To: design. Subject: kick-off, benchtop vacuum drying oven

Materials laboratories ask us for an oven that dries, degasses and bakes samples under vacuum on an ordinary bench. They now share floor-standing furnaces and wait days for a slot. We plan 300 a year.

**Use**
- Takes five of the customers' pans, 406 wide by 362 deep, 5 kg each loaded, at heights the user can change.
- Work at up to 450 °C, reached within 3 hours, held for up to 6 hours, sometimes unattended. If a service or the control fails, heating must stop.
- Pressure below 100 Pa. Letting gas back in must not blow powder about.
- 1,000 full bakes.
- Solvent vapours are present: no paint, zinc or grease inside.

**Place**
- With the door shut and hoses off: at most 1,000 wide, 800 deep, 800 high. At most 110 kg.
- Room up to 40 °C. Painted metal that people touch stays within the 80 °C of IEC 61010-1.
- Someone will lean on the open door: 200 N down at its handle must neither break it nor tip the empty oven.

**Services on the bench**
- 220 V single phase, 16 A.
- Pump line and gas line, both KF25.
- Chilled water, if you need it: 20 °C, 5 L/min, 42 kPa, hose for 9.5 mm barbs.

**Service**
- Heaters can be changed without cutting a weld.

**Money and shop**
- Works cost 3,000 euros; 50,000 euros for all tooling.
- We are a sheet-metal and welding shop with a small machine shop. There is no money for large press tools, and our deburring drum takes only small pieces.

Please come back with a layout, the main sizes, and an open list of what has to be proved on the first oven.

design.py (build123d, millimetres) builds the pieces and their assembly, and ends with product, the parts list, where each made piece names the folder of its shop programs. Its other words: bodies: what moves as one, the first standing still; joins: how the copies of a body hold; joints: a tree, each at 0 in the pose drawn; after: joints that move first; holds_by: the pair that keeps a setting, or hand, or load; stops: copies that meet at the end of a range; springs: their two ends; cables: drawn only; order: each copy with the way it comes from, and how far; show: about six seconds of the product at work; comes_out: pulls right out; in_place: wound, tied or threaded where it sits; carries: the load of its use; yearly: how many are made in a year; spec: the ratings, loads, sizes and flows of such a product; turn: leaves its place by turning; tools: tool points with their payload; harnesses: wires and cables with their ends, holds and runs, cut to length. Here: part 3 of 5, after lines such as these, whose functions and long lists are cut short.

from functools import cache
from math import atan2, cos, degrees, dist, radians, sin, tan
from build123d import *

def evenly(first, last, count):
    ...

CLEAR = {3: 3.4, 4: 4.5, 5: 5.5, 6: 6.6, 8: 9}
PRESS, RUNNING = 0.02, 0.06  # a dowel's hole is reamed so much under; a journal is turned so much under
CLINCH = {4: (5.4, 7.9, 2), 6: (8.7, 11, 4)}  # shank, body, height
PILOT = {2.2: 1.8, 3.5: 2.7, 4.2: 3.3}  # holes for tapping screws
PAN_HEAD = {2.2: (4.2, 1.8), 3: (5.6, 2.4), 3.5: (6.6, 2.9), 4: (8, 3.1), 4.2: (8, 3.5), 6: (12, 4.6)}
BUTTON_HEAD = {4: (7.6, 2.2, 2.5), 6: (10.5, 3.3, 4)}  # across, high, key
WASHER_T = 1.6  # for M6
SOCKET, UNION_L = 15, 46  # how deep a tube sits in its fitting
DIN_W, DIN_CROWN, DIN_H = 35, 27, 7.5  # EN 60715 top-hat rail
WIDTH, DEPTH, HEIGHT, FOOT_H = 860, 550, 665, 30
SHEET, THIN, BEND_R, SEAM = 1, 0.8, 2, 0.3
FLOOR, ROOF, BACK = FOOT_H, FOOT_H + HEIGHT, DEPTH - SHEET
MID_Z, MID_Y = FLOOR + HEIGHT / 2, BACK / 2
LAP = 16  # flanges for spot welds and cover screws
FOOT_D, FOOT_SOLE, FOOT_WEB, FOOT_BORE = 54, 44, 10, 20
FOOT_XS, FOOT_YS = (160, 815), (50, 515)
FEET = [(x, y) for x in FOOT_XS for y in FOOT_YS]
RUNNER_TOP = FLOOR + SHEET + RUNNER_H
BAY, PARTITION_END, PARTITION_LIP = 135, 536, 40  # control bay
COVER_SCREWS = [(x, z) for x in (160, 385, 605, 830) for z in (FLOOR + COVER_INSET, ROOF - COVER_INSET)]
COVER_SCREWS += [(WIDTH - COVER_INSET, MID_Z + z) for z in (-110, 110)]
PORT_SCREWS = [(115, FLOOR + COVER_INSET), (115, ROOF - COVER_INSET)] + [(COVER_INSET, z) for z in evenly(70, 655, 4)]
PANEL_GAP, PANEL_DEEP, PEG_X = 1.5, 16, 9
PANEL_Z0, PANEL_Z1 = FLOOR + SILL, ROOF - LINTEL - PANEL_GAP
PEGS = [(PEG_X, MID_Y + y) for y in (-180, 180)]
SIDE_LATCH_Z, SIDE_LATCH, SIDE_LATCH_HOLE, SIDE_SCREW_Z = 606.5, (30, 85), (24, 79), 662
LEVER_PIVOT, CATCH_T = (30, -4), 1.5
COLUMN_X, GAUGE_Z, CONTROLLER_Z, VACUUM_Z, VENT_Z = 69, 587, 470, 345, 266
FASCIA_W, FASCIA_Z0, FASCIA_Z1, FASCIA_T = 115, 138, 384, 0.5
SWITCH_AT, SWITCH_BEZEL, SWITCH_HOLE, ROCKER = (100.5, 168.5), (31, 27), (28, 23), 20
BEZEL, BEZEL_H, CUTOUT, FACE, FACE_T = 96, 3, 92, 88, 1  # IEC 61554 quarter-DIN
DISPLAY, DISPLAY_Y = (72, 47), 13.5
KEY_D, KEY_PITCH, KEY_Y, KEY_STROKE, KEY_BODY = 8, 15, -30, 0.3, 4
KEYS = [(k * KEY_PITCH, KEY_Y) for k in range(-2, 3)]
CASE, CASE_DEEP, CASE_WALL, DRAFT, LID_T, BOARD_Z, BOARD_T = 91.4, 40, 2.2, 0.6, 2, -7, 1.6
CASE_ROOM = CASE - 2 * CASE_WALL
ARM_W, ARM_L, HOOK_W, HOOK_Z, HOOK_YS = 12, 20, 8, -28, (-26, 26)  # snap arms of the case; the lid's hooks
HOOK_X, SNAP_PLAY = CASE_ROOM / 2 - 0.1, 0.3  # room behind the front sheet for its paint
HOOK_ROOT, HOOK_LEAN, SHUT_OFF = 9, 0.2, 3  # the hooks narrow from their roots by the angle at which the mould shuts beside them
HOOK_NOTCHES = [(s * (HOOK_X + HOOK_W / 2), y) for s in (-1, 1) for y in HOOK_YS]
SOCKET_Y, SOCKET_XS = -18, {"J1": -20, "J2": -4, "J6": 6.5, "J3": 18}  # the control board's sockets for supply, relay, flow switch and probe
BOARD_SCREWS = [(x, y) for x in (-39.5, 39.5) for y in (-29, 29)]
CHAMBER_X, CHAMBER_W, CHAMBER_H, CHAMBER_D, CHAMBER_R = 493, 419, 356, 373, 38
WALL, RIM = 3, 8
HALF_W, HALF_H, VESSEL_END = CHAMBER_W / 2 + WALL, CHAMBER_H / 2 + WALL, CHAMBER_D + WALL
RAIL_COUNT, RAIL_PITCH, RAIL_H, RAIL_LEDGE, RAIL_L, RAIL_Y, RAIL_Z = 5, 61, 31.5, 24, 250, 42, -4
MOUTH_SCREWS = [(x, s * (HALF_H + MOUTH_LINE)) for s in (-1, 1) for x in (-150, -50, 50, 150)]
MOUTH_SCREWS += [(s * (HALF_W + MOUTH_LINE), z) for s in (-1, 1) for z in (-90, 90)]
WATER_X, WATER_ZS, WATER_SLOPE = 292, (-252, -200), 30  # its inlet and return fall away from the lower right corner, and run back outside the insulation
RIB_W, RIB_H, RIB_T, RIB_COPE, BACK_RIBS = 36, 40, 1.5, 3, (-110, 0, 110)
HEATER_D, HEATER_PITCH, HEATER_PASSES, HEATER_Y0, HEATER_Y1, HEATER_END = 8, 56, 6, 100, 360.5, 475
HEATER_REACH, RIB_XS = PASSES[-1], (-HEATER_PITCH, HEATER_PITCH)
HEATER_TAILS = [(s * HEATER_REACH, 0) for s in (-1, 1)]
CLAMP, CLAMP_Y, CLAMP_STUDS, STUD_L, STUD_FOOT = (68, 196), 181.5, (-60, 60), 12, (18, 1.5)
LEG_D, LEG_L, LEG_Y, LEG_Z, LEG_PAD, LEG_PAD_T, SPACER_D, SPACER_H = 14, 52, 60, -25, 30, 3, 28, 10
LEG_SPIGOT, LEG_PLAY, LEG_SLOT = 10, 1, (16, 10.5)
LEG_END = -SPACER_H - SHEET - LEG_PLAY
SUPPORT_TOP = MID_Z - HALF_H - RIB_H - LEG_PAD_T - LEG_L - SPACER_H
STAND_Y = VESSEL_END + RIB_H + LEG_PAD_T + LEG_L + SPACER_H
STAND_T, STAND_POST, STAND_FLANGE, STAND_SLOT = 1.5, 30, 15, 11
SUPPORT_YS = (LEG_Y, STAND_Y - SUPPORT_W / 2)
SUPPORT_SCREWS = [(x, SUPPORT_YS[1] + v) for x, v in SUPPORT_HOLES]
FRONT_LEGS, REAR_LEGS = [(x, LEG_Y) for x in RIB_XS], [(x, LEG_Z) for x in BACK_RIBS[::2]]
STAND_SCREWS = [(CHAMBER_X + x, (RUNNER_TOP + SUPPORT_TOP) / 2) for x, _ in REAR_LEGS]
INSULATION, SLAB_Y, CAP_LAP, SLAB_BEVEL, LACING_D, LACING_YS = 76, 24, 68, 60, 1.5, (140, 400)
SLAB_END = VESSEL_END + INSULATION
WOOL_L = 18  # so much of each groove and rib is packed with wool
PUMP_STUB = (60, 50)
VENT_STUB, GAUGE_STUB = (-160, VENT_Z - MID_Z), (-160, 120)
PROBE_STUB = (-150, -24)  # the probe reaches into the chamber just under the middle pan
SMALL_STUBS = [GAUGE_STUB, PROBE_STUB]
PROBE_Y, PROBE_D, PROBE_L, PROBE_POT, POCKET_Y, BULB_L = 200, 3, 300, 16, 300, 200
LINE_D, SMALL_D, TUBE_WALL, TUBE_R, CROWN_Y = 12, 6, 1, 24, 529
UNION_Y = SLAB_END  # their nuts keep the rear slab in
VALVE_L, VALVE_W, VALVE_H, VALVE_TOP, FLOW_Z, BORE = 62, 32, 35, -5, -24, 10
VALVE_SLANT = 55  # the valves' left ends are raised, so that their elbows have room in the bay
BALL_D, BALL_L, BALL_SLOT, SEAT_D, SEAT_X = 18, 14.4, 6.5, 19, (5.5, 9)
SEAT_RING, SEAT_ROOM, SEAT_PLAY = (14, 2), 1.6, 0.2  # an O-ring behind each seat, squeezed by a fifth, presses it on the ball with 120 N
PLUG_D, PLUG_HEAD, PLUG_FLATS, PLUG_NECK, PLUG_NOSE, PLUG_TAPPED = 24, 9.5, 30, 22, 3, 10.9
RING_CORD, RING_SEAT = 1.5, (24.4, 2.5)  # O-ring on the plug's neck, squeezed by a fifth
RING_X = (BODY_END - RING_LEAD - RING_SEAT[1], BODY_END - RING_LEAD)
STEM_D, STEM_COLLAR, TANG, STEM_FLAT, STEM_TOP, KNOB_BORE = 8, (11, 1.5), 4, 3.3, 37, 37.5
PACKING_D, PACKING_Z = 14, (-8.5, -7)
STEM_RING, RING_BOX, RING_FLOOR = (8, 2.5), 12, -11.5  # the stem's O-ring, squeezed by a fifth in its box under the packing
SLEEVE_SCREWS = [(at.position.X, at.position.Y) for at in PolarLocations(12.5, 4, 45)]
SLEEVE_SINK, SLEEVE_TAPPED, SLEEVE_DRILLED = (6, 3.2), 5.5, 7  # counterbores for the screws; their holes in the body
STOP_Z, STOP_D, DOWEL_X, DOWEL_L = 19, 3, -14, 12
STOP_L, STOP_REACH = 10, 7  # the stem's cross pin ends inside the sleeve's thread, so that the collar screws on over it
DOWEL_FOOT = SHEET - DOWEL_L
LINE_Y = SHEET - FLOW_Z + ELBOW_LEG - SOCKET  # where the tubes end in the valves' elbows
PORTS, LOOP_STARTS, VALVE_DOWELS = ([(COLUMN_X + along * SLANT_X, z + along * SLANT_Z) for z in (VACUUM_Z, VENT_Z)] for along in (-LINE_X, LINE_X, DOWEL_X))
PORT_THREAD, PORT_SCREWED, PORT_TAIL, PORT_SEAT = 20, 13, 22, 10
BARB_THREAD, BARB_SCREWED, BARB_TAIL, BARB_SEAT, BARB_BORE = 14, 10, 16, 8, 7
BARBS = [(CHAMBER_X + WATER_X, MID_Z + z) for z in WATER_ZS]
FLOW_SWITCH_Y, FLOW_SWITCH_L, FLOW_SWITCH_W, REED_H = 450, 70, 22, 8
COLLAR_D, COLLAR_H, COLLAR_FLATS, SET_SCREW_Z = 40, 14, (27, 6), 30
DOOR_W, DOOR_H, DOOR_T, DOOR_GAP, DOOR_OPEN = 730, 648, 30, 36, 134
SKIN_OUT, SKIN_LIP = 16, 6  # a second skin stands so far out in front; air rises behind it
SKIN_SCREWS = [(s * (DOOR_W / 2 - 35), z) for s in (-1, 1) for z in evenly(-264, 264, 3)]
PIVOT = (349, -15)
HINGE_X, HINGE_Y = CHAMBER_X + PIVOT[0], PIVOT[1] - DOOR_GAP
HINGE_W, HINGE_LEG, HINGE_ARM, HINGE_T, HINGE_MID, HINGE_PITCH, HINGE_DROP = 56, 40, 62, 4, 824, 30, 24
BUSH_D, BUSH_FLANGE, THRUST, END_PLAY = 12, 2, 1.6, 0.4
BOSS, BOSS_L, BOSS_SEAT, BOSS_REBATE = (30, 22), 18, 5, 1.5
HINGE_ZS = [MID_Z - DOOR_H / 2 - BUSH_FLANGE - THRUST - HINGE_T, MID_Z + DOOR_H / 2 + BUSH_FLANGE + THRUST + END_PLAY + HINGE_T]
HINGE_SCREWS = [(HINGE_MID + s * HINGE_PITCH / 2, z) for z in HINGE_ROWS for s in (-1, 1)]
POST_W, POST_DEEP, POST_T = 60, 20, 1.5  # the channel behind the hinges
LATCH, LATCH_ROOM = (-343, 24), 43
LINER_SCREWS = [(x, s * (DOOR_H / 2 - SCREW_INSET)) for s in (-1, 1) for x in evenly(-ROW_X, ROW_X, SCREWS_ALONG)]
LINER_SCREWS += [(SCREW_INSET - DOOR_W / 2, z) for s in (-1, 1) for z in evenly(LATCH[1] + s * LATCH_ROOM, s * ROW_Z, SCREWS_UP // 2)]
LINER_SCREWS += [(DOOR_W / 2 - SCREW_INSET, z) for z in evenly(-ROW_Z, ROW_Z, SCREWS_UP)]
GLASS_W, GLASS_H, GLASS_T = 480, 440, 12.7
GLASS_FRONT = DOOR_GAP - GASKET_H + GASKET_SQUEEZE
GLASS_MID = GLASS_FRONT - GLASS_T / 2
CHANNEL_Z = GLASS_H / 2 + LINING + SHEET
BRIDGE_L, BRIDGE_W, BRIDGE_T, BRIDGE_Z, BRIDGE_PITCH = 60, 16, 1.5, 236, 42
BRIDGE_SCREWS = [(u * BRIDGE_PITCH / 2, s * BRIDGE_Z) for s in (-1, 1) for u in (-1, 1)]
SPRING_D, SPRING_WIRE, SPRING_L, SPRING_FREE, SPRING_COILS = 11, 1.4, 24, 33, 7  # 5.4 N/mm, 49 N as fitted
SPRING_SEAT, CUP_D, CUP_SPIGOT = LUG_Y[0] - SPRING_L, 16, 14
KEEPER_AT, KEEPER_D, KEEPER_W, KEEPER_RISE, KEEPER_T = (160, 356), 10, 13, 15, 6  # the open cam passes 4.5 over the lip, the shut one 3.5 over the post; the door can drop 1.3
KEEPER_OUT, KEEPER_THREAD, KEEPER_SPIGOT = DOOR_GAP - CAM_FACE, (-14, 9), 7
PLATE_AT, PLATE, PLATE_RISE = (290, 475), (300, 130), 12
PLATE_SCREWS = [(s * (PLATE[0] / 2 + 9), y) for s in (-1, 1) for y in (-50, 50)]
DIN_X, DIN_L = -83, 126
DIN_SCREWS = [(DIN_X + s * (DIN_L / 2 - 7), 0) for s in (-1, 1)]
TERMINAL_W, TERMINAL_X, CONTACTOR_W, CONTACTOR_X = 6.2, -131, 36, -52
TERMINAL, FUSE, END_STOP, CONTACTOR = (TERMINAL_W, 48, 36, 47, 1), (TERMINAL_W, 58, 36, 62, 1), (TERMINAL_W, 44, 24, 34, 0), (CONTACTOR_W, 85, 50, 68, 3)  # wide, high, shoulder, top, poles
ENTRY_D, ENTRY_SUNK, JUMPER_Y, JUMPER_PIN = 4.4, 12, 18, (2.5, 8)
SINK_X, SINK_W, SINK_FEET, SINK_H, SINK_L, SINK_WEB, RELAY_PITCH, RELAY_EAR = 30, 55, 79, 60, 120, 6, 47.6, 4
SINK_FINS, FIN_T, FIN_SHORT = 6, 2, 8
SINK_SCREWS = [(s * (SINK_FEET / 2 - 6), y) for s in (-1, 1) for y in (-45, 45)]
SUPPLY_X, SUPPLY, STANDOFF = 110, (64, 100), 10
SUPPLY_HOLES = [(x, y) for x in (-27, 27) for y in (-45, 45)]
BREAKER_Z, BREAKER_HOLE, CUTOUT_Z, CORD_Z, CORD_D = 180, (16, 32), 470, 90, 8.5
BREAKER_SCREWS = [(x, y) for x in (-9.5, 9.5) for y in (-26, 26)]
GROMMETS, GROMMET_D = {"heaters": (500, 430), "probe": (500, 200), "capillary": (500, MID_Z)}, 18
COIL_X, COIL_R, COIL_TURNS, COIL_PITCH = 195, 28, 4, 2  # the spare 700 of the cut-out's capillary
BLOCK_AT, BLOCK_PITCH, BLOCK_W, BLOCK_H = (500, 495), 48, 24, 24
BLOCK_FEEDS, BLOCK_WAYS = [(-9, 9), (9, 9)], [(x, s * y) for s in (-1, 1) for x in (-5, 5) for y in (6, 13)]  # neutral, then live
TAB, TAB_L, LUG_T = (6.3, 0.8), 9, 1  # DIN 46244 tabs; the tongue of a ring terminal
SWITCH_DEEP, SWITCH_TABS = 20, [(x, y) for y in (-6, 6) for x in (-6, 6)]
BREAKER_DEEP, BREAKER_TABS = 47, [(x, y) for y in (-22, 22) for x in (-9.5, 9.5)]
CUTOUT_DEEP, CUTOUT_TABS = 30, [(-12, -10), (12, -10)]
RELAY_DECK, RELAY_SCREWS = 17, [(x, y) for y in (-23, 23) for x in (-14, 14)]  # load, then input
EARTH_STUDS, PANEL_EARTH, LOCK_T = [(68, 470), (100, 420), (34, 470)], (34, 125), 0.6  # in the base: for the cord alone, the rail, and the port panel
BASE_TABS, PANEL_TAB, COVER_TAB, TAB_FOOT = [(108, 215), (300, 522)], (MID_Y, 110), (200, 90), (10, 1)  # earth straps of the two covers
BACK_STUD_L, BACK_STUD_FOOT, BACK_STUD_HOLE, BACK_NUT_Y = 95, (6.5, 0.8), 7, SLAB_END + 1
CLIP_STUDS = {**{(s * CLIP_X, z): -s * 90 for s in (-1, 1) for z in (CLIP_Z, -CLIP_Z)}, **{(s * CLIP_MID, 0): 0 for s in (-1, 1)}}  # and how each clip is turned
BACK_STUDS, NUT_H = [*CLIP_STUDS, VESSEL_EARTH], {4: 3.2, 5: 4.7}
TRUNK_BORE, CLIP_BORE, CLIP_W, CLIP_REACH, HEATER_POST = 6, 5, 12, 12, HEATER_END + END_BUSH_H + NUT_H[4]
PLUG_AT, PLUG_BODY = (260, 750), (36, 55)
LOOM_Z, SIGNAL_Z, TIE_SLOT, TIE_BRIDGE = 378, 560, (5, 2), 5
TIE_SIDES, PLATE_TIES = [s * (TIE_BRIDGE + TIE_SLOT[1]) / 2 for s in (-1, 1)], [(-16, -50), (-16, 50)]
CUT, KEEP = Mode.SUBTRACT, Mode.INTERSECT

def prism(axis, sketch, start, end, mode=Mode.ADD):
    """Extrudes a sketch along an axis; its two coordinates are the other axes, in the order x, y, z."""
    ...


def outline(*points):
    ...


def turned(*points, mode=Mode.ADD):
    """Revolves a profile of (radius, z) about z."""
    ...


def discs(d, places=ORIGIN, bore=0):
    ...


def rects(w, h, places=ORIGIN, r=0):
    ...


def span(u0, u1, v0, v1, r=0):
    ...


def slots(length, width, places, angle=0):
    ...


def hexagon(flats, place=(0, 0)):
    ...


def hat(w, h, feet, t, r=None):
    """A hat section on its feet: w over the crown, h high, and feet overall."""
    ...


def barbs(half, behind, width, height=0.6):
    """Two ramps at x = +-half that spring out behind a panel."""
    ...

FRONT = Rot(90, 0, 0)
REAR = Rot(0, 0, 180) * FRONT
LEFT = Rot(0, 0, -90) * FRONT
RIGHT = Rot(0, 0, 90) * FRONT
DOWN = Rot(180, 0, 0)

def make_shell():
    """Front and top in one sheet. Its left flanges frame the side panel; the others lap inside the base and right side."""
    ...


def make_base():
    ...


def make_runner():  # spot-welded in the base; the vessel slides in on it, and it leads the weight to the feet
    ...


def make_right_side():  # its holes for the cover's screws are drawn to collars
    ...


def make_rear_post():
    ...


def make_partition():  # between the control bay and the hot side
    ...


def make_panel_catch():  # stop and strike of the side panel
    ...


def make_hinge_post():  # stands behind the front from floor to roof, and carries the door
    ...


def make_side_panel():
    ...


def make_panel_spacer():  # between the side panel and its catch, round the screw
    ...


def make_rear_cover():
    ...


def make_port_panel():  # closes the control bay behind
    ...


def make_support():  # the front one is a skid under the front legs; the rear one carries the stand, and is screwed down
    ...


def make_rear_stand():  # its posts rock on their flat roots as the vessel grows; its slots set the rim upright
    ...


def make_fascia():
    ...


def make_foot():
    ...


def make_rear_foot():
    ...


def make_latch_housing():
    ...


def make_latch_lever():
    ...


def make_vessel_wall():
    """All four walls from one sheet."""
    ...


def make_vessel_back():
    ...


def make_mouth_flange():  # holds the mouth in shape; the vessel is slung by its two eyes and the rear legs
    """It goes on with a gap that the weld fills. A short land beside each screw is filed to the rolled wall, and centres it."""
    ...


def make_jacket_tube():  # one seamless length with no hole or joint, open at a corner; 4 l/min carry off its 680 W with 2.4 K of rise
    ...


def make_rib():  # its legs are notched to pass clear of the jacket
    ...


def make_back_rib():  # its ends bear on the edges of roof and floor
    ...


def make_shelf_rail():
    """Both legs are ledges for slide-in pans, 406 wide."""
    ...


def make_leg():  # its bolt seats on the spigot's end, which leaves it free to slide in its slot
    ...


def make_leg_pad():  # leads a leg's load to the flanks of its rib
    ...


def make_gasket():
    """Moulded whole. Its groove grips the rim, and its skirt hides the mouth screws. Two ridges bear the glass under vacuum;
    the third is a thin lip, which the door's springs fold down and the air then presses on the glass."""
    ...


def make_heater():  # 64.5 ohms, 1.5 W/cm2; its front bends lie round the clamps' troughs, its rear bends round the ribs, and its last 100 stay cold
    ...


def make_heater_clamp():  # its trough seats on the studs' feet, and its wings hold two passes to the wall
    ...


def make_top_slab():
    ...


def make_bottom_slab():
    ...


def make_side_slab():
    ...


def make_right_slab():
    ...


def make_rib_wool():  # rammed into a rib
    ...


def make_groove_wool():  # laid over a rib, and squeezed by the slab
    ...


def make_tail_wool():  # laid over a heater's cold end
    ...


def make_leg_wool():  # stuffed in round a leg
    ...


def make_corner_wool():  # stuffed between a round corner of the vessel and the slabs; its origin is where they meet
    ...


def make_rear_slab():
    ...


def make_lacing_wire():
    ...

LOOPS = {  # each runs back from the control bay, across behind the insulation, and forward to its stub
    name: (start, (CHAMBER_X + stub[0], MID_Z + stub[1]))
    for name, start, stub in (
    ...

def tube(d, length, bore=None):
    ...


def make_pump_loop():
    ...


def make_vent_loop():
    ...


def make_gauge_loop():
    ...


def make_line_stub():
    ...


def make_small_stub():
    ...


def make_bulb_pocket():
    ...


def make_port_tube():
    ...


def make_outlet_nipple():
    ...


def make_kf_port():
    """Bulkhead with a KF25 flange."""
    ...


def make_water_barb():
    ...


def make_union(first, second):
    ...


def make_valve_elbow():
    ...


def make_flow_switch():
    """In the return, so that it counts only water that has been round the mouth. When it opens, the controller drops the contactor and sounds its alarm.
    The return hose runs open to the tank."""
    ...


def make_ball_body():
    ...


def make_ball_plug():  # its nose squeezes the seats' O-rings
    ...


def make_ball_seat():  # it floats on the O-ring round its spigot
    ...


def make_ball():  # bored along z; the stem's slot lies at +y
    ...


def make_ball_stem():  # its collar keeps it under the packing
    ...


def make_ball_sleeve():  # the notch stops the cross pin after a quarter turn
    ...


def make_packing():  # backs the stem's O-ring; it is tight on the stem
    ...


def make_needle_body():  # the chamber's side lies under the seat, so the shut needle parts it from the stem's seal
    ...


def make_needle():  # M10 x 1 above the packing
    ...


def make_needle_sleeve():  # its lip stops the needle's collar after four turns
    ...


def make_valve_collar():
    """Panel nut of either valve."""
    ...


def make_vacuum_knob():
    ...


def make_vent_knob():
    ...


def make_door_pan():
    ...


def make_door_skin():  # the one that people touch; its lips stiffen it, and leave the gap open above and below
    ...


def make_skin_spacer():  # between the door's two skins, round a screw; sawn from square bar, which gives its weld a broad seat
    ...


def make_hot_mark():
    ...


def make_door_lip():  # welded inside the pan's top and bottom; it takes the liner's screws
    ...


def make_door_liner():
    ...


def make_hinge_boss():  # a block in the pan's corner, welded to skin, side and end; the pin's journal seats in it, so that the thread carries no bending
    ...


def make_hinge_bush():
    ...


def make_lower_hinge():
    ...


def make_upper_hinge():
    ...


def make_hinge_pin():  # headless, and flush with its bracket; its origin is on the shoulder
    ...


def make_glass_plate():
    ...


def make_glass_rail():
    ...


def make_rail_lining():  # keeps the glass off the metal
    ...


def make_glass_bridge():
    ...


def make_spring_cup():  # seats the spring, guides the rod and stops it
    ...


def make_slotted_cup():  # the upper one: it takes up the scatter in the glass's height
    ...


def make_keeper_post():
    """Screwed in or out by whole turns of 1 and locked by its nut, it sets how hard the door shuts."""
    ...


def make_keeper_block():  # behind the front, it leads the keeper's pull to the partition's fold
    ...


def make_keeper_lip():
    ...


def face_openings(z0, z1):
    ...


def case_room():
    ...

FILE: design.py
def make_controller_case():
    room, half, end = case_room(), ARM_W / 2, CASE - 2 * CASE_DEEP * tan(radians(DRAFT))
    with BuildPart() as p:
        prism("Z", rects(BEZEL, BEZEL, r=2), 0, BEZEL_H)
        chamfer(p.edges().group_by(Axis.Z)[-1], 1.2)
        loft([rects(CASE, CASE, r=3), Pos(0, 0, -CASE_DEEP) * rects(end, end, r=3)])
        add(room, mode=CUT)
        prism("Z", rects(FACE + 0.4, FACE + 0.4), BEZEL_H - FACE_T, BEZEL_H, CUT)
        face_openings(0, BEZEL_H)
        # bosses, an arm on each side that snaps behind the front sheet, and windows for the lid's hooks
        with Locations(*[(x, y, BOARD_Z) for x, y in BOARD_SCREWS]):
            Cone(2.3, 2.45, -BOARD_Z, align=(Align.CENTER, Align.CENTER, Align.MIN))
        prism("Z", discs(PILOT[2.2], BOARD_SCREWS), BOARD_Z, 0, CUT)
        prism("X", outline((-half - 1.5, -ARM_L), (-half, -ARM_L), (-half, -SHEET), (half, -SHEET), (half, -ARM_L), (half + 1.5, -ARM_L), (half + 1.5, 0), (-half - 1.5, 0)), -BEZEL, BEZEL, CUT)
        prism("X", rects(HOOK_W + 1, 4, [(y, HOOK_Z + 2) for y in HOOK_YS]), -BEZEL, BEZEL, CUT)
        barbs(CASE / 2 - 0.1, SHEET + SNAP_PLAY, ARM_W, 1.2)
    return p.part


def make_controller_face():
    with BuildPart() as p:
        prism("Z", rects(FACE, FACE, r=1), 0, FACE_T)
        face_openings(0, FACE_T)
    return p.part


def hook_flanks(high):
    """A pair of the lid's hooks, seen from the side, up to that height."""
    with BuildSketch() as s:
        with Locations(*[(y, 0) for y in HOOK_YS]):
            Trapezoid(HOOK_ROOT, high, 90 - SHUT_OFF, align=(Align.CENTER, Align.MIN))
    return s.sketch


def make_controller_lid():  # notches let the mould reach under the hooks
    catch, lean = CASE_DEEP + HOOK_Z, HOOK_LEAN
    hook = [(-1.7, 0), (0, 0), (lean, catch), (lean + 0.9, catch), (-0.1, catch + 3), (-1.2, catch + 3)]
    with BuildPart() as p:
        for s in (-1, 1):
            prism("Y", outline(*[(s * (HOOK_X + x), z) for x, z in hook]), -CASE / 2, CASE / 2)
        prism("X", hook_flanks(catch + 3), -CASE, CASE, KEEP)
        prism("Z", rects(CASE - 1, CASE - 1, r=3), -LID_T, 0)
        for opening in (rects(64, 22, [(0, SOCKET_Y)], 3), slots(50, 3, [(0, y) for y in (14, 22, 30)]), rects(HOOK_W, HOOK_ROOT, HOOK_NOTCHES)):
            prism("Z", opening, -LID_T, 0, CUT)
    return p.part


def make_control_board():
    with BuildPart() as p:
        prism("Z", rects(CASE_ROOM - 1, CASE_ROOM - 1, r=2), 0, BOARD_T)
        prism("Z", discs(2.5, BOARD_SCREWS), 0, BOARD_T, CUT)
    return p.part


def make_display():
    with BuildPart() as p:
        prism("Z", rects(*DISPLAY), 0, BEZEL_H - BOARD_Z - 0.5)
    return p.part


def make_key_switch():
    with BuildPart() as p:
        prism("Z", rects(6, 6), 0, KEY_BODY)
        prism("Z", discs(3.5), 0.5, KEY_BODY, CUT)
    return p.part


def make_key_cap():
    with BuildPart() as p:
        prism("Z", discs(KEY_D), KEY_BODY + KEY_STROKE, BEZEL_H - BOARD_Z + 1)
        fillet(p.edges().group_by(Axis.Z)[-1], 0.8)
        prism("Z", discs(3.4), 1, KEY_BODY + KEY_STROKE)
    return p.part


def make_switch_body():
    w, h = (size - 0.2 for size in SWITCH_HOLE)
    with BuildPart() as p:
        prism("Z", rects(*SWITCH_BEZEL, r=2), 0, 2)
        chamfer(p.edges().group_by(Axis.Z)[-1], 0.8)
        prism("Z", rects(w, h), -SWITCH_DEEP, 0)
        barbs(w / 2, SHEET + FASCIA_T, 10)
        prism("Z", rects(ROCKER + 0.4, ROCKER + 1.2), -6, 2, CUT)
        prism("X", discs(3.1), -12, 12, CUT)
        prism("Z", rects(*TAB, SWITCH_TABS), -SWITCH_DEEP - TAB_L, -SWITCH_DEEP)
    return p.part


def make_switch_rocker():
    half = ROCKER / 2
    with BuildPart() as p:
        prism("X", outline((-half, -3), (half, -1), (half, 3), (half - 1.5, 6), (0, 3.5), (-half, 2.5)), -half, half)
        prism("X", discs(3), -11.9, 11.9)
    return p.part


# ================================================================ electrics
def make_mounting_plate():
    with BuildPart() as p:
        prism("Y", hat(PLATE[0], PLATE_RISE, PLATE[0] + 2 * LAP, SHEET), -PLATE[1] / 2, PLATE[1] / 2)
        for opening in (
            discs(5, PLATE_SCREWS),
            discs(PILOT[4.2], DIN_SCREWS),
            Pos(SINK_X, 0) * discs(PILOT[4.2], SINK_SCREWS),
            Pos(SUPPLY_X, 0) * discs(4.2, SUPPLY_HOLES),
            slots(*TIE_SLOT, [(x + side, y) for x, y in PLATE_TIES for side in TIE_SIDES], 90),
        ):
            prism("Z", opening, 0, PLATE_RISE, CUT)
    return p.part


def make_din_rail():
    with BuildPart() as p:
        prism("X", Pos(0, DIN_H) * Rot(0, 0, 180) * hat(DIN_CROWN, DIN_H, DIN_W, 1, 0.5), -DIN_L / 2, DIN_L / 2)
        prism("Z", Pos(-DIN_X, 0) * discs(5, DIN_SCREWS), 0, 1, CUT)
    return p.part


def pole_xs(w, poles):
    return [(k + 0.5) * w / poles - w / 2 for k in range(poles)]


def make_rail_unit(w, h, shoulder, top, poles):
    """A terminal, end stop or contactor, clipped on the rail, with a wire entry above and below for each pole."""
    with BuildPart() as p:
        prism("X", span(-h / 2, h / 2, DIN_H - 3, shoulder), -w / 2, w / 2)
        prism("X", span(-h / 4, h / 4, shoulder, top), -w / 2, w / 2)
        prism("X", span(-DIN_W / 2, DIN_W / 2, DIN_H - 1, DIN_H), -w / 2, w / 2, CUT)
        prism("X", span(0.6 - DIN_W / 2, DIN_W / 2 - 0.6, 0, DIN_H), -w / 2, w / 2, CUT)
        for start in (-h / 2, h / 2 - 10) if poles else ():
            prism("Y", discs(ENTRY_D, [(x, shoulder - ENTRY_SUNK) for x in pole_xs(w, poles)]), start, start + 10, CUT)
        if poles == 1:
            prism("Z", discs(JUMPER_PIN[0], [(0, JUMPER_Y)]), shoulder - JUMPER_PIN[1], shoulder, CUT)
    return p.part


def make_jumper(poles):
    """Plugs into neighbouring terminals and links them."""
    with BuildPart() as p:
        prism("Z", rects(poles * TERMINAL_W - 1, 4), 0, 5)
        prism("Z", discs(JUMPER_PIN[0] + PRESS, [(x, 0) for x in pole_xs(poles * TERMINAL_W, poles)]), -JUMPER_PIN[1], 0)
    return p.part


def make_heat_sink():
    """An extrusion with upright fins; it stands on the outer two. At 1.8 K/W, the relay's 16 W keep its base at 75 C in air of 45."""
    fins = evenly((FIN_T - SINK_W) / 2, (SINK_W - FIN_T) / 2, SINK_FINS)
    with BuildPart() as p:
        with BuildSketch(Plane.XZ):
            add(span(-SINK_W / 2, SINK_W / 2, SINK_H - SINK_WEB, SINK_H))
            add(rects(FIN_T, SINK_H, [(x, SINK_H / 2) for x in (fins[0], fins[-1])]))
            add(rects(FIN_T, SINK_H - FIN_SHORT, [(x, (SINK_H + FIN_SHORT) / 2) for x in fins[1:-1]]))
            add(rects((SINK_FEET - SINK_W) / 2, 3, [(s * (SINK_FEET + SINK_W) / 4, 1.5) for s in (-1, 1)]))
        extrude(amount=SINK_L / 2, both=True)
        prism("Z", discs(CLEAR[4], SINK_SCREWS), 0, 3, CUT)
        prism("Z", discs(4, [(0, -RELAY_PITCH / 2), (0, RELAY_PITCH / 2)]), SINK_H - SINK_WEB, SINK_H, CUT)
    return p.part


def make_solid_state_relay():
    with BuildPart() as p:
        prism("Z", rects(45, 58, r=2), 0, 23)
        prism("Z", slots(22, 11, [(0, -29), (0, 29)], 90), RELAY_EAR, 23, CUT)
        prism("Z", discs(CLEAR[4], [(0, -RELAY_PITCH / 2), (0, RELAY_PITCH / 2)]), 0, RELAY_EAR, CUT)
        prism("Z", rects(12, 14, RELAY_SCREWS), RELAY_DECK, 23, CUT)
        prism("Z", discs(4, RELAY_SCREWS), RELAY_DECK, RELAY_DECK + LUG_T)
        prism("Z", discs(PAN_HEAD[4][0], RELAY_SCREWS), RELAY_DECK + LUG_T, RELAY_DECK + LUG_T + PAN_HEAD[4][1])
    return p.part


def make_supply_board():
    with BuildPart() as p:
        prism("Z", rects(*SUPPLY, r=2), 0, BOARD_T)
        prism("Z", discs(3.2, SUPPLY_HOLES), 0, BOARD_T, CUT)
    return p.part


def make_breaker_body():
    with BuildPart() as p:
        prism("Z", rects(38, 64), -BREAKER_DEEP, 0)
        prism("Z", rects(BREAKER_HOLE[0] - 0.6, BREAKER_HOLE[1] - 0.6), 0, 3)
        prism("Z", rects(10.2, 17), -10, 3, CUT)
        prism("X", discs(3.1, [(0, -2)]), -7, 7, CUT)
        prism("Z", discs(3, BREAKER_SCREWS), -7, 0, CUT)
        prism("Z", rects(*TAB, BREAKER_TABS), -BREAKER_DEEP - TAB_L, -BREAKER_DEEP)
    return p.part


def make_breaker_toggle():
    with BuildPart() as p:
        prism("X", discs(15), -5, 5)
        prism("X", span(-2.5, 2.5, 0, 20, 1), -5, 5)
        prism("X", discs(3), -6.9, 6.9)
    return p.part


def make_cutout():
    with BuildPart() as p:
        prism("Z", rects(40, 36, r=2), -CUTOUT_DEEP, 0)
        prism("Z", discs(10), 0, 9)
        prism("Z", discs(5), 9, 13)
        prism("Z", rects(*TAB, CUTOUT_TABS), -CUTOUT_DEEP - TAB_L, -CUTOUT_DEEP)
    return p.part


def make_earth_tab():
    with BuildPart() as p:
        prism("Z", discs(TAB_FOOT[0]), 0, TAB_FOOT[1])
        prism("Z", rects(*TAB), TAB_FOOT[1], TAB_FOOT[1] + TAB_L)
    return p.part


def make_thermocouple():
    with BuildPart() as p:
        turned((0, 0), (1, 0), (PROBE_D / 2, 1), (PROBE_D / 2, PROBE_L), (3, PROBE_L), (3, PROBE_L + PROBE_POT), (0, PROBE_L + PROBE_POT))
    return p.part


def make_heater_block():
    """Two poles, each with a way for its feed and four for heater leads."""
    with BuildPart() as p:
        prism("Z", rects(BLOCK_W, BLOCK_PITCH + 12, r=3), 0, 4)
        prism("Z", rects(BLOCK_W, BLOCK_PITCH - 12), 4, BLOCK_H)
        prism("Z", discs(CLEAR[4], [(0, -BLOCK_PITCH / 2), (0, BLOCK_PITCH / 2)]), 0, 4, CUT)
        prism("Z", discs(4, BLOCK_WAYS), BLOCK_H - 10, BLOCK_H, CUT)
        prism("X", discs(ENTRY_D, BLOCK_FEEDS), 2, BLOCK_W / 2, CUT)
    return p.part


def make_lead_clip(bore):
    loop_at = [(CLIP_REACH, bore / 2 + LUG_T)]
    with BuildPart() as p:
        prism("Z", span(-CLIP_W / 2, CLIP_W / 2, -CLIP_W / 2, CLIP_REACH), 0, LUG_T)
        prism("X", discs(bore + 2 * LUG_T, loop_at), -CLIP_W / 2, CLIP_W / 2)
        prism("X", discs(bore, loop_at), -CLIP_W / 2, CLIP_W / 2, CUT)
        prism("Z", discs(CLEAR[5]), 0, LUG_T, CUT)
    return p.part


def make_mains_plug():
    """CEE 7/7: pins of 4.8, 19 apart."""
    r, length = PLUG_BODY[0] / 2, PLUG_BODY[1]
    with BuildPart() as p:
        turned((0, 0), (6, 0), (7, 18), (r - 3, 28), (r, length - 18), (r, length), (0, length))
        prism("Z", discs(4.8, [(-9.5, 0), (9.5, 0)]), length, length + 19)
        fillet(p.edges().group_by(Axis.Z)[-1], 2)
    return p.part


def make_grommet():
    r = GROMMET_D / 2
    with BuildPart() as p:
        turned((r - 2, -3), (r - 0.5, -3), (r + 1, -1), (r + 1, 0), (r, 0), (r, SHEET), (r + 2, SHEET), (r + 2, SHEET + 2), (r - 2, SHEET + 2))
    return p.part


def make_cord_gland():
    with BuildPart() as p:
        turned((0, -12), (PORT_THREAD / 2, -12), (PORT_THREAD / 2, 7), (12, 7), (12, 22), (8, 27), (0, 27))
        prism("Z", hexagon(25), 0, 4)
        prism("Z", hexagon(25), 8, 18)
        prism("Z", discs(CORD_D + 3), -12, 7, CUT)
        prism("Z", discs(CORD_D), 7, 27, CUT)
    return p.part


# ================================================================ standard parts
@cache
def pan_screw(d, length):
    across, high = PAN_HEAD[d]
    point = 0.4 * d if d in PILOT else 0.12 * d
    with BuildPart() as p:
        prism("Z", discs(across), 0, high)
        fillet(p.edges().group_by(Axis.Z)[-1], 0.55 * high)
        turned((0, -length), (d / 2 - point, -length), (d / 2, 2 * point - length), (d / 2, 0), (0, 0))
        prism("Z", rects(across / 2, across / 8, [Rot(0, 0, 0), Rot(0, 0, 90)]), high / 2, high, CUT)
    return p.part


@cache
def button_screw(d, length):
    across, high, key = BUTTON_HEAD[d]
    with BuildPart() as p:
        with BuildSketch(Plane.XZ):
            with BuildLine():
                Polyline((0.65 * key, high), (0, high), (0, -length), (d / 2, -length), (d / 2, 0), (across / 2, 0), (across / 2, 0.4))
                RadiusArc((0.65 * key, high), (across / 2, 0.4), across / 2)
            make_face()
        revolve(axis=Axis.Z)
        prism("Z", hexagon(key), high / 3, high, CUT)
    return p.part


@cache
def hex_bolt(d, length, flats, high):
    with BuildPart() as p:
        prism("Z", discs(d), -length, 0)
        chamfer(p.edges().group_by(Axis.Z)[0], 0.6)
        prism("Z", hexagon(flats), 0, high)
    return p.part


@cache
def cap_screw(d, length, across, key):
    with BuildPart() as p:
        prism("Z", discs(d), -length, 0)
        chamfer(p.edges().group_by(Axis.Z)[0], 0.12 * d)
        prism("Z", discs(across), 0, d)
        prism("Z", hexagon(key), d / 2, d, CUT)
    return p.part


@cache
def o_ring(bore, cord):
    with BuildPart() as p:
        Torus((bore + cord) / 2, cord / 2)
    return p.part


@cache
def set_screw(d, length):
    with BuildPart() as p:
        prism("Z", discs(d), -length, 0)
        chamfer(p.edges().group_by(Axis.Z)[0], 0.45)
        prism("Z", hexagon(d / 2), -d / 2, 0, CUT)
    return p.part


@cache
def nut(d, flats, high):
    with BuildPart() as p:
        prism("Z", hexagon(flats), 0, high)
        prism("Z", discs(d), 0, high, CUT)
    return p.part


@cache
def clinch_nut(d):
    shank, body, high = CLINCH[d]
    with BuildPart() as p:
        turned((d / 2, -0.9), (shank / 2, -0.9), (shank / 2, 0), (body / 2, 0), (body / 2, high), (d / 2, high))
    return p.part


@cache
def thumb_nut():
    with BuildPart() as p:
        turned((2, 0), (4, 0), (4, 5.2), (8, 5.2), (8, 9.2), (2, 9.2))
    return p.part


@cache
def pin(d, length):
    with BuildPart() as p:
        prism("Z", discs(d), 0, length)
        chamfer(p.edges().filter_by(GeomType.CIRCLE), d / 10)
    return p.part


@cache
def weld_stud(d, length, foot):
    with BuildPart() as p:
        prism("Z", discs(foot[0]), 0, foot[1])
        prism("Z", discs(d), 0, length)
    return p.part


# ================================================================ places
VESSEL = Pos(CHAMBER_X, 0, MID_Z)
WALLS = [VESSEL * Rot(0, 90 * k, 0) * Pos(0, 0, half) for k, half in enumerate((HALF_H, HALF_W) * 2)]  # z outward
TOP_WALL, RIGHT_WALL, BOTTOM_WALL, LEFT_WALL = WALLS
WALL_RIBS = [wall * Pos(x, 0) for wall in WALLS for x in RIB_XS]
RIB_STOPS = [rib * Pos(0, SLAB_Y) for rib in WALL_RIBS]
RIB_STOPS += [VESSEL * Pos(x, VESSEL_END, z) * REAR for z in (-HALF_H, HALF_H - WOOL_L) for x in BACK_RIBS]
SHELF_RAILS = [Pos(0, 0, RAIL_Z) * wall * at * Pos(0, RAIL_Y, -WALL) * Rot(0, 180, 0) for wall in (RIGHT_WALL, LEFT_WALL) for at in GridLocations(RAIL_PITCH, 0, RAIL_COUNT, 1)]
CLAMPS = [wall * Pos(2 * k * HEATER_PITCH, CLAMP_Y) for wall in WALLS for k in (-1, 0, 1)]
STUDS = [clamp * Pos(0, y) for clamp in CLAMPS for y in CLAMP_STUDS]
LEG_FEET = [Pos(CHAMBER_X + x, y, SUPPORT_TOP) for x, y in FRONT_LEGS] + [VESSEL * Pos(x, STAND_Y, z) * FRONT for x, z in REAR_LEGS]  # z toward the vessel
CORNERS = [wall * Pos(half, 0) for wall, half in zip(WALLS, (HALF_W, HALF_H) * 2)]
VACUUM, VENT = (Pos(COLUMN_X, SHEET, z) * FRONT * Rot(0, 0, -VALVE_SLANT) for z in (VACUUM_Z, VENT_Z))
VALVES = [VACUUM, VENT]
SEATS = [VACUUM * Pos(0, 0, FLOW_Z) * Rot(0, s * 90, 0) for s in (-1, 1)]
FLOW_SWITCH = VESSEL * Pos(WATER_X, FLOW_SWITCH_Y, WATER_ZS[1]) * REAR * Rot(0, 0, -90)
GAUGE = Pos(COLUMN_X, 0, GAUGE_Z) * FRONT
CONTROLLER = Pos(COLUMN_X, 0, CONTROLLER_Z) * FRONT
KEY_PLACES = [CONTROLLER * Pos(x, y, BOARD_Z) for x, y in KEYS]
SWITCH = Pos(SWITCH_AT[0], -FASCIA_T, SWITCH_AT[1]) * FRONT
KEEPER = Pos(KEEPER_AT[0], 0, KEEPER_AT[1]) * FRONT
LEVER = Pos(0, MID_Y, SIDE_LATCH_Z) * LEFT
PLATE_FEET = Pos(BAY, *PLATE_AT) * LEFT
GEAR = PLATE_FEET * Pos(0, 0, PLATE_RISE)
TERMINALS = [GEAR * Pos(TERMINAL_X + k * TERMINAL_W, 0) for k in range(10)]  # end stop, PE, PE, fuse, N, N, L, L, fuse, end stop
RELAY = GEAR * Pos(SINK_X, 0, SINK_H)
EARTHS = [Pos(x, y, FLOOR + SHEET) for x, y in EARTH_STUDS] + [Pos(PANEL_EARTH[0], BACK, PANEL_EARTH[1]) * FRONT]
EARTH_SEATS = [stud * Pos(0, 0, LOCK_T) for stud in EARTHS]
EARTH_TABS = [*[Pos(x, y, FLOOR + SHEET) for x, y in BASE_TABS], Pos(SHEET, *PANEL_TAB) * RIGHT, Pos(COVER_TAB[0], BACK, COVER_TAB[1]) * FRONT]
HEATERS = [wall * Pos(0, 0, HEATER_D / 2) for wall in WALLS]
HEATER_ENDS = [heater * Pos(s * HEATER_REACH, 0) * REAR for heater in HEATERS for s in (-1, 1)]  # z back from the cabinet's front
LEAD_CLIPS = [VESSEL * Pos(x, BACK_NUT_Y + NUT_H[5], z) * REAR * Rot(0, 0, turn) for (x, z), turn in CLIP_STUDS.items()]
MAINS_PLUG = Pos(*PLUG_AT, PLUG_BODY[0] / 2) * LEFT
BLOCK = Pos(BAY + SHEET, *BLOCK_AT) * RIGHT
BREAKER = Pos(COLUMN_X, BACK, BREAKER_Z) * REAR
LIMITER = Pos(COLUMN_X, BACK, CUTOUT_Z) * REAR
PROBE = VESSEL * Pos(PROBE_STUB[0], 0, PROBE_STUB[1]) * REAR  # z back from the cabinet's front
BULB = LEFT_WALL * Pos(0, 0, SMALL_D / 2) * REAR  # likewise; between two heater passes, where the wall is hottest
COIL = [Pos(COIL_X, GROMMETS["capillary"][0] + COIL_PITCH * k / 4, MID_Z - COIL_R) * Rot(0, 90 * k, 0) * Pos(0, 0, COIL_R) for k in range(4 * COIL_TURNS + 1)]  # x along the capillary
HINGE_EYES = [Pos(HINGE_X, HINGE_Y, HINGE_ZS[0]), Pos(HINGE_X, HINGE_Y, HINGE_ZS[1]) * DOWN]
DOOR = Pos(HINGE_X, HINGE_Y, MID_Z) * Rot(0, 0, DOOR_OPEN) * Pos(-PIVOT[0], -PIVOT[1])
DOOR_ENDS = [DOOR * Pos(*PIVOT, -DOOR_H / 2), DOOR * Pos(*PIVOT, DOOR_H / 2) * Rot(0, 180, 0)]  # z into the door
GLASS_EDGES = [DOOR, DOOR * Rot(0, 180, 0)]  # lower, upper

GUIDES = [DOOR * Pos(0, 0, s * BRIDGE_Z) * REAR for s in (-1, 1)]
SPINDLE = DOOR * Pos(LATCH[0], 0, LATCH[1]) * REAR


def each(piece, places, offset=Location()):
    return [place * offset * piece for place in places]


def on_face(points, y, facing):
    return [Pos(x, y, z) * facing for x, z in points]


def on_back(stubs, y):
    return [VESSEL * place for place in on_face(stubs, y, REAR)]


def nut_pairs(seats):
    """The lower nuts, then the upper ones, with a lug and a lock washer between them."""
    return [seat * Pos(0, 0, up) for up in (0, NUT_H[5] + LUG_T + LOCK_T) for seat in seats]


def loop_place(name):
    (x0, z0), (x1, z1) = LOOPS[name]
    return Pos(x0, CROWN_Y, z0) * Rot(0, -degrees(atan2(z1 - z0, x1 - x0)), 0)


if __name__ == "__main__":
    terminal, washer, lock_washer = make_rail_unit(*TERMINAL), tube(12, WASHER_T, 6.4), tube(10, LOCK_T, 5.3)
    assembly = Compound(children=[
        Location() * make_shell(),  # Shell-1
        Location() * make_base(),  # Base-1
        *each(make_runner(), [Pos(x, 0, FLOOR + SHEET) for x in FOOT_XS]),  # Runner
        Location() * make_right_side(),  # Right side-1
        Location() * make_rear_post(),  # Rear post-1
        Location() * make_partition(),  # Partition-1
        Pos(PANEL_DEEP, MID_Y, ROOF - SHEET) * make_panel_catch(),  # Panel catch-1
        Pos(PANEL_DEEP + CATCH_T, MID_Y, SIDE_SCREW_Z) * RIGHT * clinch_nut(4),  # Catch nut-1
        Location() * make_hinge_post(),  # Hinge post-1
        *each(clinch_nut(6), on_face(HINGE_SCREWS, SHEET + POST_T, REAR)),  # Hinge nut
        *each(make_foot(), [Pos(x, FOOT_YS[0]) for x in FOOT_XS]),  # Foot
        *each(make_rear_foot(), [Pos(x, FOOT_YS[1]) for x in FOOT_XS]),  # Rear foot
        *each(clinch_nut(6), [Pos(x, y, FLOOR + SHEET) for x, y in FEET]),  # Foot nut
        *each(pan_screw(6, 16), [Pos(x, y, FLOOR - FOOT_WEB) * DOWN for x, y in FEET]),  # Foot screw
        Location() * make_side_panel(),  # Side panel-1
        *each(pin(4, 8), [Pos(x, y, PANEL_Z0 + SHEET) * DOWN for x, y in PEGS]),  # Panel peg
        Pos(SHEET, MID_Y, SIDE_SCREW_Z) * RIGHT * make_panel_spacer(),  # Panel spacer-1
        LEVER * make_latch_housing(),  # Latch housing-1
        LEVER * make_latch_lever(),  # Latch lever-1
        Pos(0, MID_Y, SIDE_SCREW_Z) * LEFT * pan_screw(4, 20),  # Panel screw-1
        Location() * make_rear_cover(),  # Rear cover-1
        *each(pan_screw(4.2, 9.5), on_face(COVER_SCREWS, BACK + THIN, REAR)),  # Cover screw
        Location() * make_port_panel(),  # Port panel-1
        *each(pan_screw(4.2, 9.5), on_face(PORT_SCREWS, DEPTH, REAR)),  # Port panel screw
        Pos(COLUMN_X, 0, 0) * FRONT * make_fascia(),  # Fascia-1

        VESSEL * make_vessel_wall(),  # Vessel wall-1
        VESSEL * Pos(0, CHAMBER_D) * make_vessel_back(),  # Vessel back-1
        VESSEL * Pos(0, SHEET) * make_mouth_flange(),  # Mouth flange-1
        VESSEL * make_jacket_tube(),  # Jacket tube-1
        *each(make_rib(), WALL_RIBS),  # Rib
        *each(make_back_rib(), on_back([(x, 0) for x in BACK_RIBS], VESSEL_END)),  # Back rib
        *each(make_shelf_rail(), SHELF_RAILS),  # Shelf rail
        *each(make_line_stub(), on_back([PUMP_STUB, VENT_STUB], CHAMBER_D)),  # Line stub
        *each(make_small_stub(), on_back(SMALL_STUBS, CHAMBER_D)),  # Small stub
        BULB * Pos(0, 0, POCKET_Y) * make_bulb_pocket(),  # Bulb pocket-1
        *each(make_leg(), LEG_FEET, Pos(0, 0, SPACER_H)),  # Leg
        *each(make_leg_pad(), LEG_FEET, Pos(0, 0, SPACER_H + LEG_L)),  # Leg pad
        *each(weld_stud(5, STUD_L, STUD_FOOT), STUDS),  # Heater stud
        *each(make_heater(), HEATERS),  # Heater
        *each(nut(4, 7, NUT_H[4]), [end * Pos(0, 0, HEATER_POST + up) for up in (-NUT_H[4], LUG_T) for end in HEATER_ENDS]),  # Terminal nut
        *each(make_heater_clamp(), CLAMPS, Pos(0, 0, STUD_FOOT[1])),  # Heater clamp
        *each(nut(5, 8, NUT_H[5]), STUDS, Pos(0, 0, STUD_FOOT[1] + THIN)),  # Heater nut
        TOP_WALL * make_top_slab(),  # Top slab-1
        BOTTOM_WALL * make_bottom_slab(),  # Bottom slab-1
        LEFT_WALL * make_side_slab(),  # Side slab-1
        RIGHT_WALL * make_right_slab(),  # Right slab-1
        *each(make_corner_wool(), CORNERS),  # Corner wool
        *each(make_rib_wool(), RIB_STOPS),  # Rib wool
        *each(make_groove_wool(), RIB_STOPS),  # Groove wool
        *each(make_tail_wool(), [wall * Pos(x, SLAB_END - WOOL_L) for wall in WALLS for x, _ in HEATER_TAILS]),  # Tail wool
        *each(make_leg_wool(), LEG_FEET, Pos(0, 0, SPACER_H + LEG_L + LEG_PAD_T + RIB_H - INSULATION)),  # Leg wool
        VESSEL * Pos(0, VESSEL_END) * make_rear_slab(),  # Rear slab-1
        *each(make_lacing_wire(), [VESSEL * Pos(0, y) * FRONT for y in LACING_YS]),  # Lacing wire
        *each(tube(SPACER_D, SPACER_H, LEG_SLOT[1]), LEG_FEET),  # Leg spacer
        *each(make_support(), [Pos(0, y, RUNNER_TOP) for y in SUPPORT_YS]),  # Support
        Pos(CHAMBER_X, STAND_Y) * make_rear_stand(),  # Rear stand-1
        *each(clinch_nut(6), on_face(STAND_SCREWS, STAND_Y - SHEET, FRONT)),  # Stand nut
        *each(washer, on_face(STAND_SCREWS, STAND_Y + STAND_T, REAR)),  # Stand washer
        *each(hex_bolt(6, 12, 10, 4), on_face(STAND_SCREWS, STAND_Y + STAND_T + WASHER_T, REAR)),  # Stand bolt
        *each(tube(18, WASHER_T, 6.4), LEG_FEET, Pos(0, 0, SPACER_H + LEG_END) * DOWN),  # Leg washer
        *each(hex_bolt(6, 12, 10, 4), LEG_FEET, Pos(0, 0, SPACER_H + LEG_END - WASHER_T) * DOWN),  # Leg bolt
        *each(clinch_nut(6), [Pos(x, y, RUNNER_TOP - SHEET) * DOWN for x, y in SUPPORT_SCREWS]),  # Support nut
        *each(washer, [Pos(x, y, RUNNER_TOP + SHEET) for x, y in SUPPORT_SCREWS]),  # Support washer
        *each(button_screw(6, 10), [Pos(x, y, RUNNER_TOP + SHEET + WASHER_T) for x, y in SUPPORT_SCREWS]),  # Support screw
        *each(button_screw(4, 6), [VESSEL * at for at in on_face(MOUTH_SCREWS, 0, FRONT)]),  # Mouth screw
        VESSEL * FRONT * make_gasket(),  # Gasket-1

        VACUUM * make_ball_body(),  # Ball body-1
        *each(make_ball_seat(), SEATS),  # Ball seat
        *each(o_ring(*SEAT_RING), SEATS, Pos(0, 0, SEAT_X[1] - SEAT_ROOM / 2)),  # Seat ring
        VACUUM * Pos(0, 0, FLOW_Z) * Rot(90, 0, 0) * make_ball(),  # Ball-1
        VACUUM * Pos(0, 0, FLOW_Z) * Rot(0, 90, 0) * make_ball_plug(),  # Ball plug-1
        VACUUM * Pos(sum(RING_X) / 2, 0, FLOW_Z) * Rot(0, 90, 0) * o_ring(PLUG_NECK, RING_CORD),  # Plug ring-1
        VACUUM * make_ball_stem(),  # Ball stem-1
        VACUUM * make_ball_sleeve(),  # Ball sleeve-1
        VACUUM * Pos(STOP_REACH - STOP_L, 0, STOP_Z) * Rot(0, 90, 0) * pin(STOP_D, STOP_L),  # Stem pin-1
        VACUUM * make_vacuum_knob(),  # Vacuum knob-1
        VENT * make_needle_body(),  # Needle body-1
        VENT * make_needle(),  # Needle-1
        VENT * make_needle_sleeve(),  # Needle sleeve-1
        VENT * make_vent_knob(),  # Vent knob-1
        *each(make_packing(), VALVES, Pos(0, 0, PACKING_Z[0])),  # Packing
        *each(o_ring(*STEM_RING), VALVES, Pos(0, 0, (RING_FLOOR + PACKING_Z[0]) / 2)),  # Stem ring
        *each(cap_screw(3, 6, 5.5, 2.5), [valve * Pos(x, y, -SLEEVE_SINK[1]) for valve in VALVES for x, y in SLEEVE_SCREWS]),  # Sleeve screw
        *each(pin(STOP_D, DOWEL_L), VALVES, Pos(DOWEL_X, 0, DOWEL_FOOT)),  # Valve dowel
        *each(make_valve_collar(), VALVES, Pos(0, 0, SHEET + FASCIA_T)),  # Valve collar
        *each(set_screw(4, 10), VALVES, Pos(0, STEM_FLAT + 10, SET_SCREW_Z) * REAR),  # Knob screw
        *each(make_valve_elbow(), [valve * Rot(0, 0, a) for valve in VALVES for a in (180, 0)], Pos(VALVE_L / 2, 0, FLOW_Z)),  # Valve elbow
        loop_place("pump") * make_pump_loop(),  # Pump loop-1
        loop_place("vent") * make_vent_loop(),  # Vent loop-1
        loop_place("gauge") * make_gauge_loop(),  # Gauge loop-1
        *each(make_union(LINE_D, LINE_D), on_back([PUMP_STUB, VENT_STUB], UNION_Y)),  # Line union
        *each(make_union(SMALL_D, SMALL_D), on_back([GAUGE_STUB], UNION_Y)),  # Gauge union
        *each(make_union(SMALL_D, PROBE_D), [PROBE, BULB], Pos(0, 0, UNION_Y)),  # Probe gland
        PROBE * Pos(0, 0, PROBE_Y) * make_thermocouple(),  # Thermocouple-1
        *each(make_port_tube(), on_face(PORTS, LINE_Y, REAR)),  # Port tube
        *each(make_kf_port(), on_face(PORTS, DEPTH, REAR), Rot(0, 0, 30)),  # KF port
        *each(nut(PORT_THREAD, 30, 10), on_face(PORTS, BACK, FRONT), Rot(0, 0, 30)),  # Port nut
        FLOW_SWITCH * make_flow_switch(),  # Flow switch-1
        FLOW_SWITCH * Pos(0, 0, FLOW_SWITCH_L - SOCKET) * make_outlet_nipple(),  # Outlet nipple-1
        *each(make_water_barb(), on_face(BARBS, BACK, REAR)),  # Water barb
        *each(nut(BARB_THREAD, 21, 7), on_face(BARBS, BACK + THIN, REAR)),  # Barb nut

        Pos(HINGE_MID, 0, HINGE_ZS[0]) * make_lower_hinge(),  # Lower hinge-1
        Pos(HINGE_MID, 0, HINGE_ZS[1]) * make_upper_hinge(),  # Upper hinge-1
        *each(button_screw(6, 16), on_face(HINGE_SCREWS, -HINGE_T, FRONT)),  # Hinge screw
        *each(make_hinge_bush(), HINGE_EYES),  # Hinge bush
        *each(tube(16, THRUST, 8.4), HINGE_EYES, Pos(0, 0, HINGE_T + BUSH_FLANGE)),  # Thrust washer
        KEEPER * make_keeper_post(),  # Keeper post-1
        KEEPER * Pos(0, 0, KEEPER_OUT) * make_keeper_lip(),  # Keeper lip-1
        KEEPER * nut(KEEPER_D, 16, 5),  # Keeper nut-1
        KEEPER * Pos(0, 0, -2 * SHEET) * make_keeper_block(),  # Keeper block-1
        DOOR * make_door_pan(),  # Door pan-1
        DOOR * make_door_skin(),  # Door skin-1
        *each(make_skin_spacer(), [DOOR * at for at in on_face(SKIN_SCREWS, -DOOR_T, FRONT)]),  # Skin spacer
        *each(clinch_nut(4), [DOOR * at for at in on_face(SKIN_SCREWS, SHEET - DOOR_T, REAR)]),  # Skin nut
        *each(pan_screw(4, 20), [DOOR * at for at in on_face(SKIN_SCREWS, -DOOR_T - SKIN_OUT, FRONT)]),  # Skin screw
        DOOR * Pos(0, -DOOR_T - SKIN_OUT, DOOR_H / 2 - 60) * FRONT * make_hot_mark(),  # Hot mark-1
        *each(make_hinge_boss(), DOOR_ENDS, Pos(0, 0, SHEET)),  # Hinge boss
        *each(make_hinge_pin(), DOOR_ENDS, Pos(0, 0, SHEET + BOSS_SEAT)),  # Hinge pin
        *each(make_door_lip(), GLASS_EDGES[::-1]),  # Door lip
        DOOR * make_door_liner(),  # Door liner-1
        *each(pan_screw(3.5, 6.5), [DOOR * at for at in on_face(LINER_SCREWS, 0, REAR)]),  # Liner screw
        GUIDES[0] * make_spring_cup(),  # Spring cup-1
        GUIDES[1] * make_slotted_cup(),  # Slotted cup-1
        *each(tube(SPRING_D, SPRING_L, SPRING_D - 2 * SPRING_WIRE), GUIDES, Pos(0, 0, SPRING_SEAT)),  # Glass spring
        *each(make_glass_bridge(), GUIDES),  # Glass bridge
        *each(clinch_nut(4), [DOOR * at for at in on_face(BRIDGE_SCREWS, -SHEET, FRONT)]),  # Bridge nut
        *each(pan_screw(4, 8), [DOOR * at for at in on_face(BRIDGE_SCREWS, BRIDGE_T, REAR)]),  # Bridge screw
        DOOR * Pos(0, GLASS_FRONT - GLASS_T) * make_glass_plate(),  # Glass plate-1
        *each(make_glass_rail(), GLASS_EDGES, Pos(0, GLASS_MID, -CHANNEL_Z)),  # Glass rail
        *each(make_rail_lining(), GLASS_EDGES, Pos(0, GLASS_MID, SHEET - CHANNEL_Z)),  # Rail lining
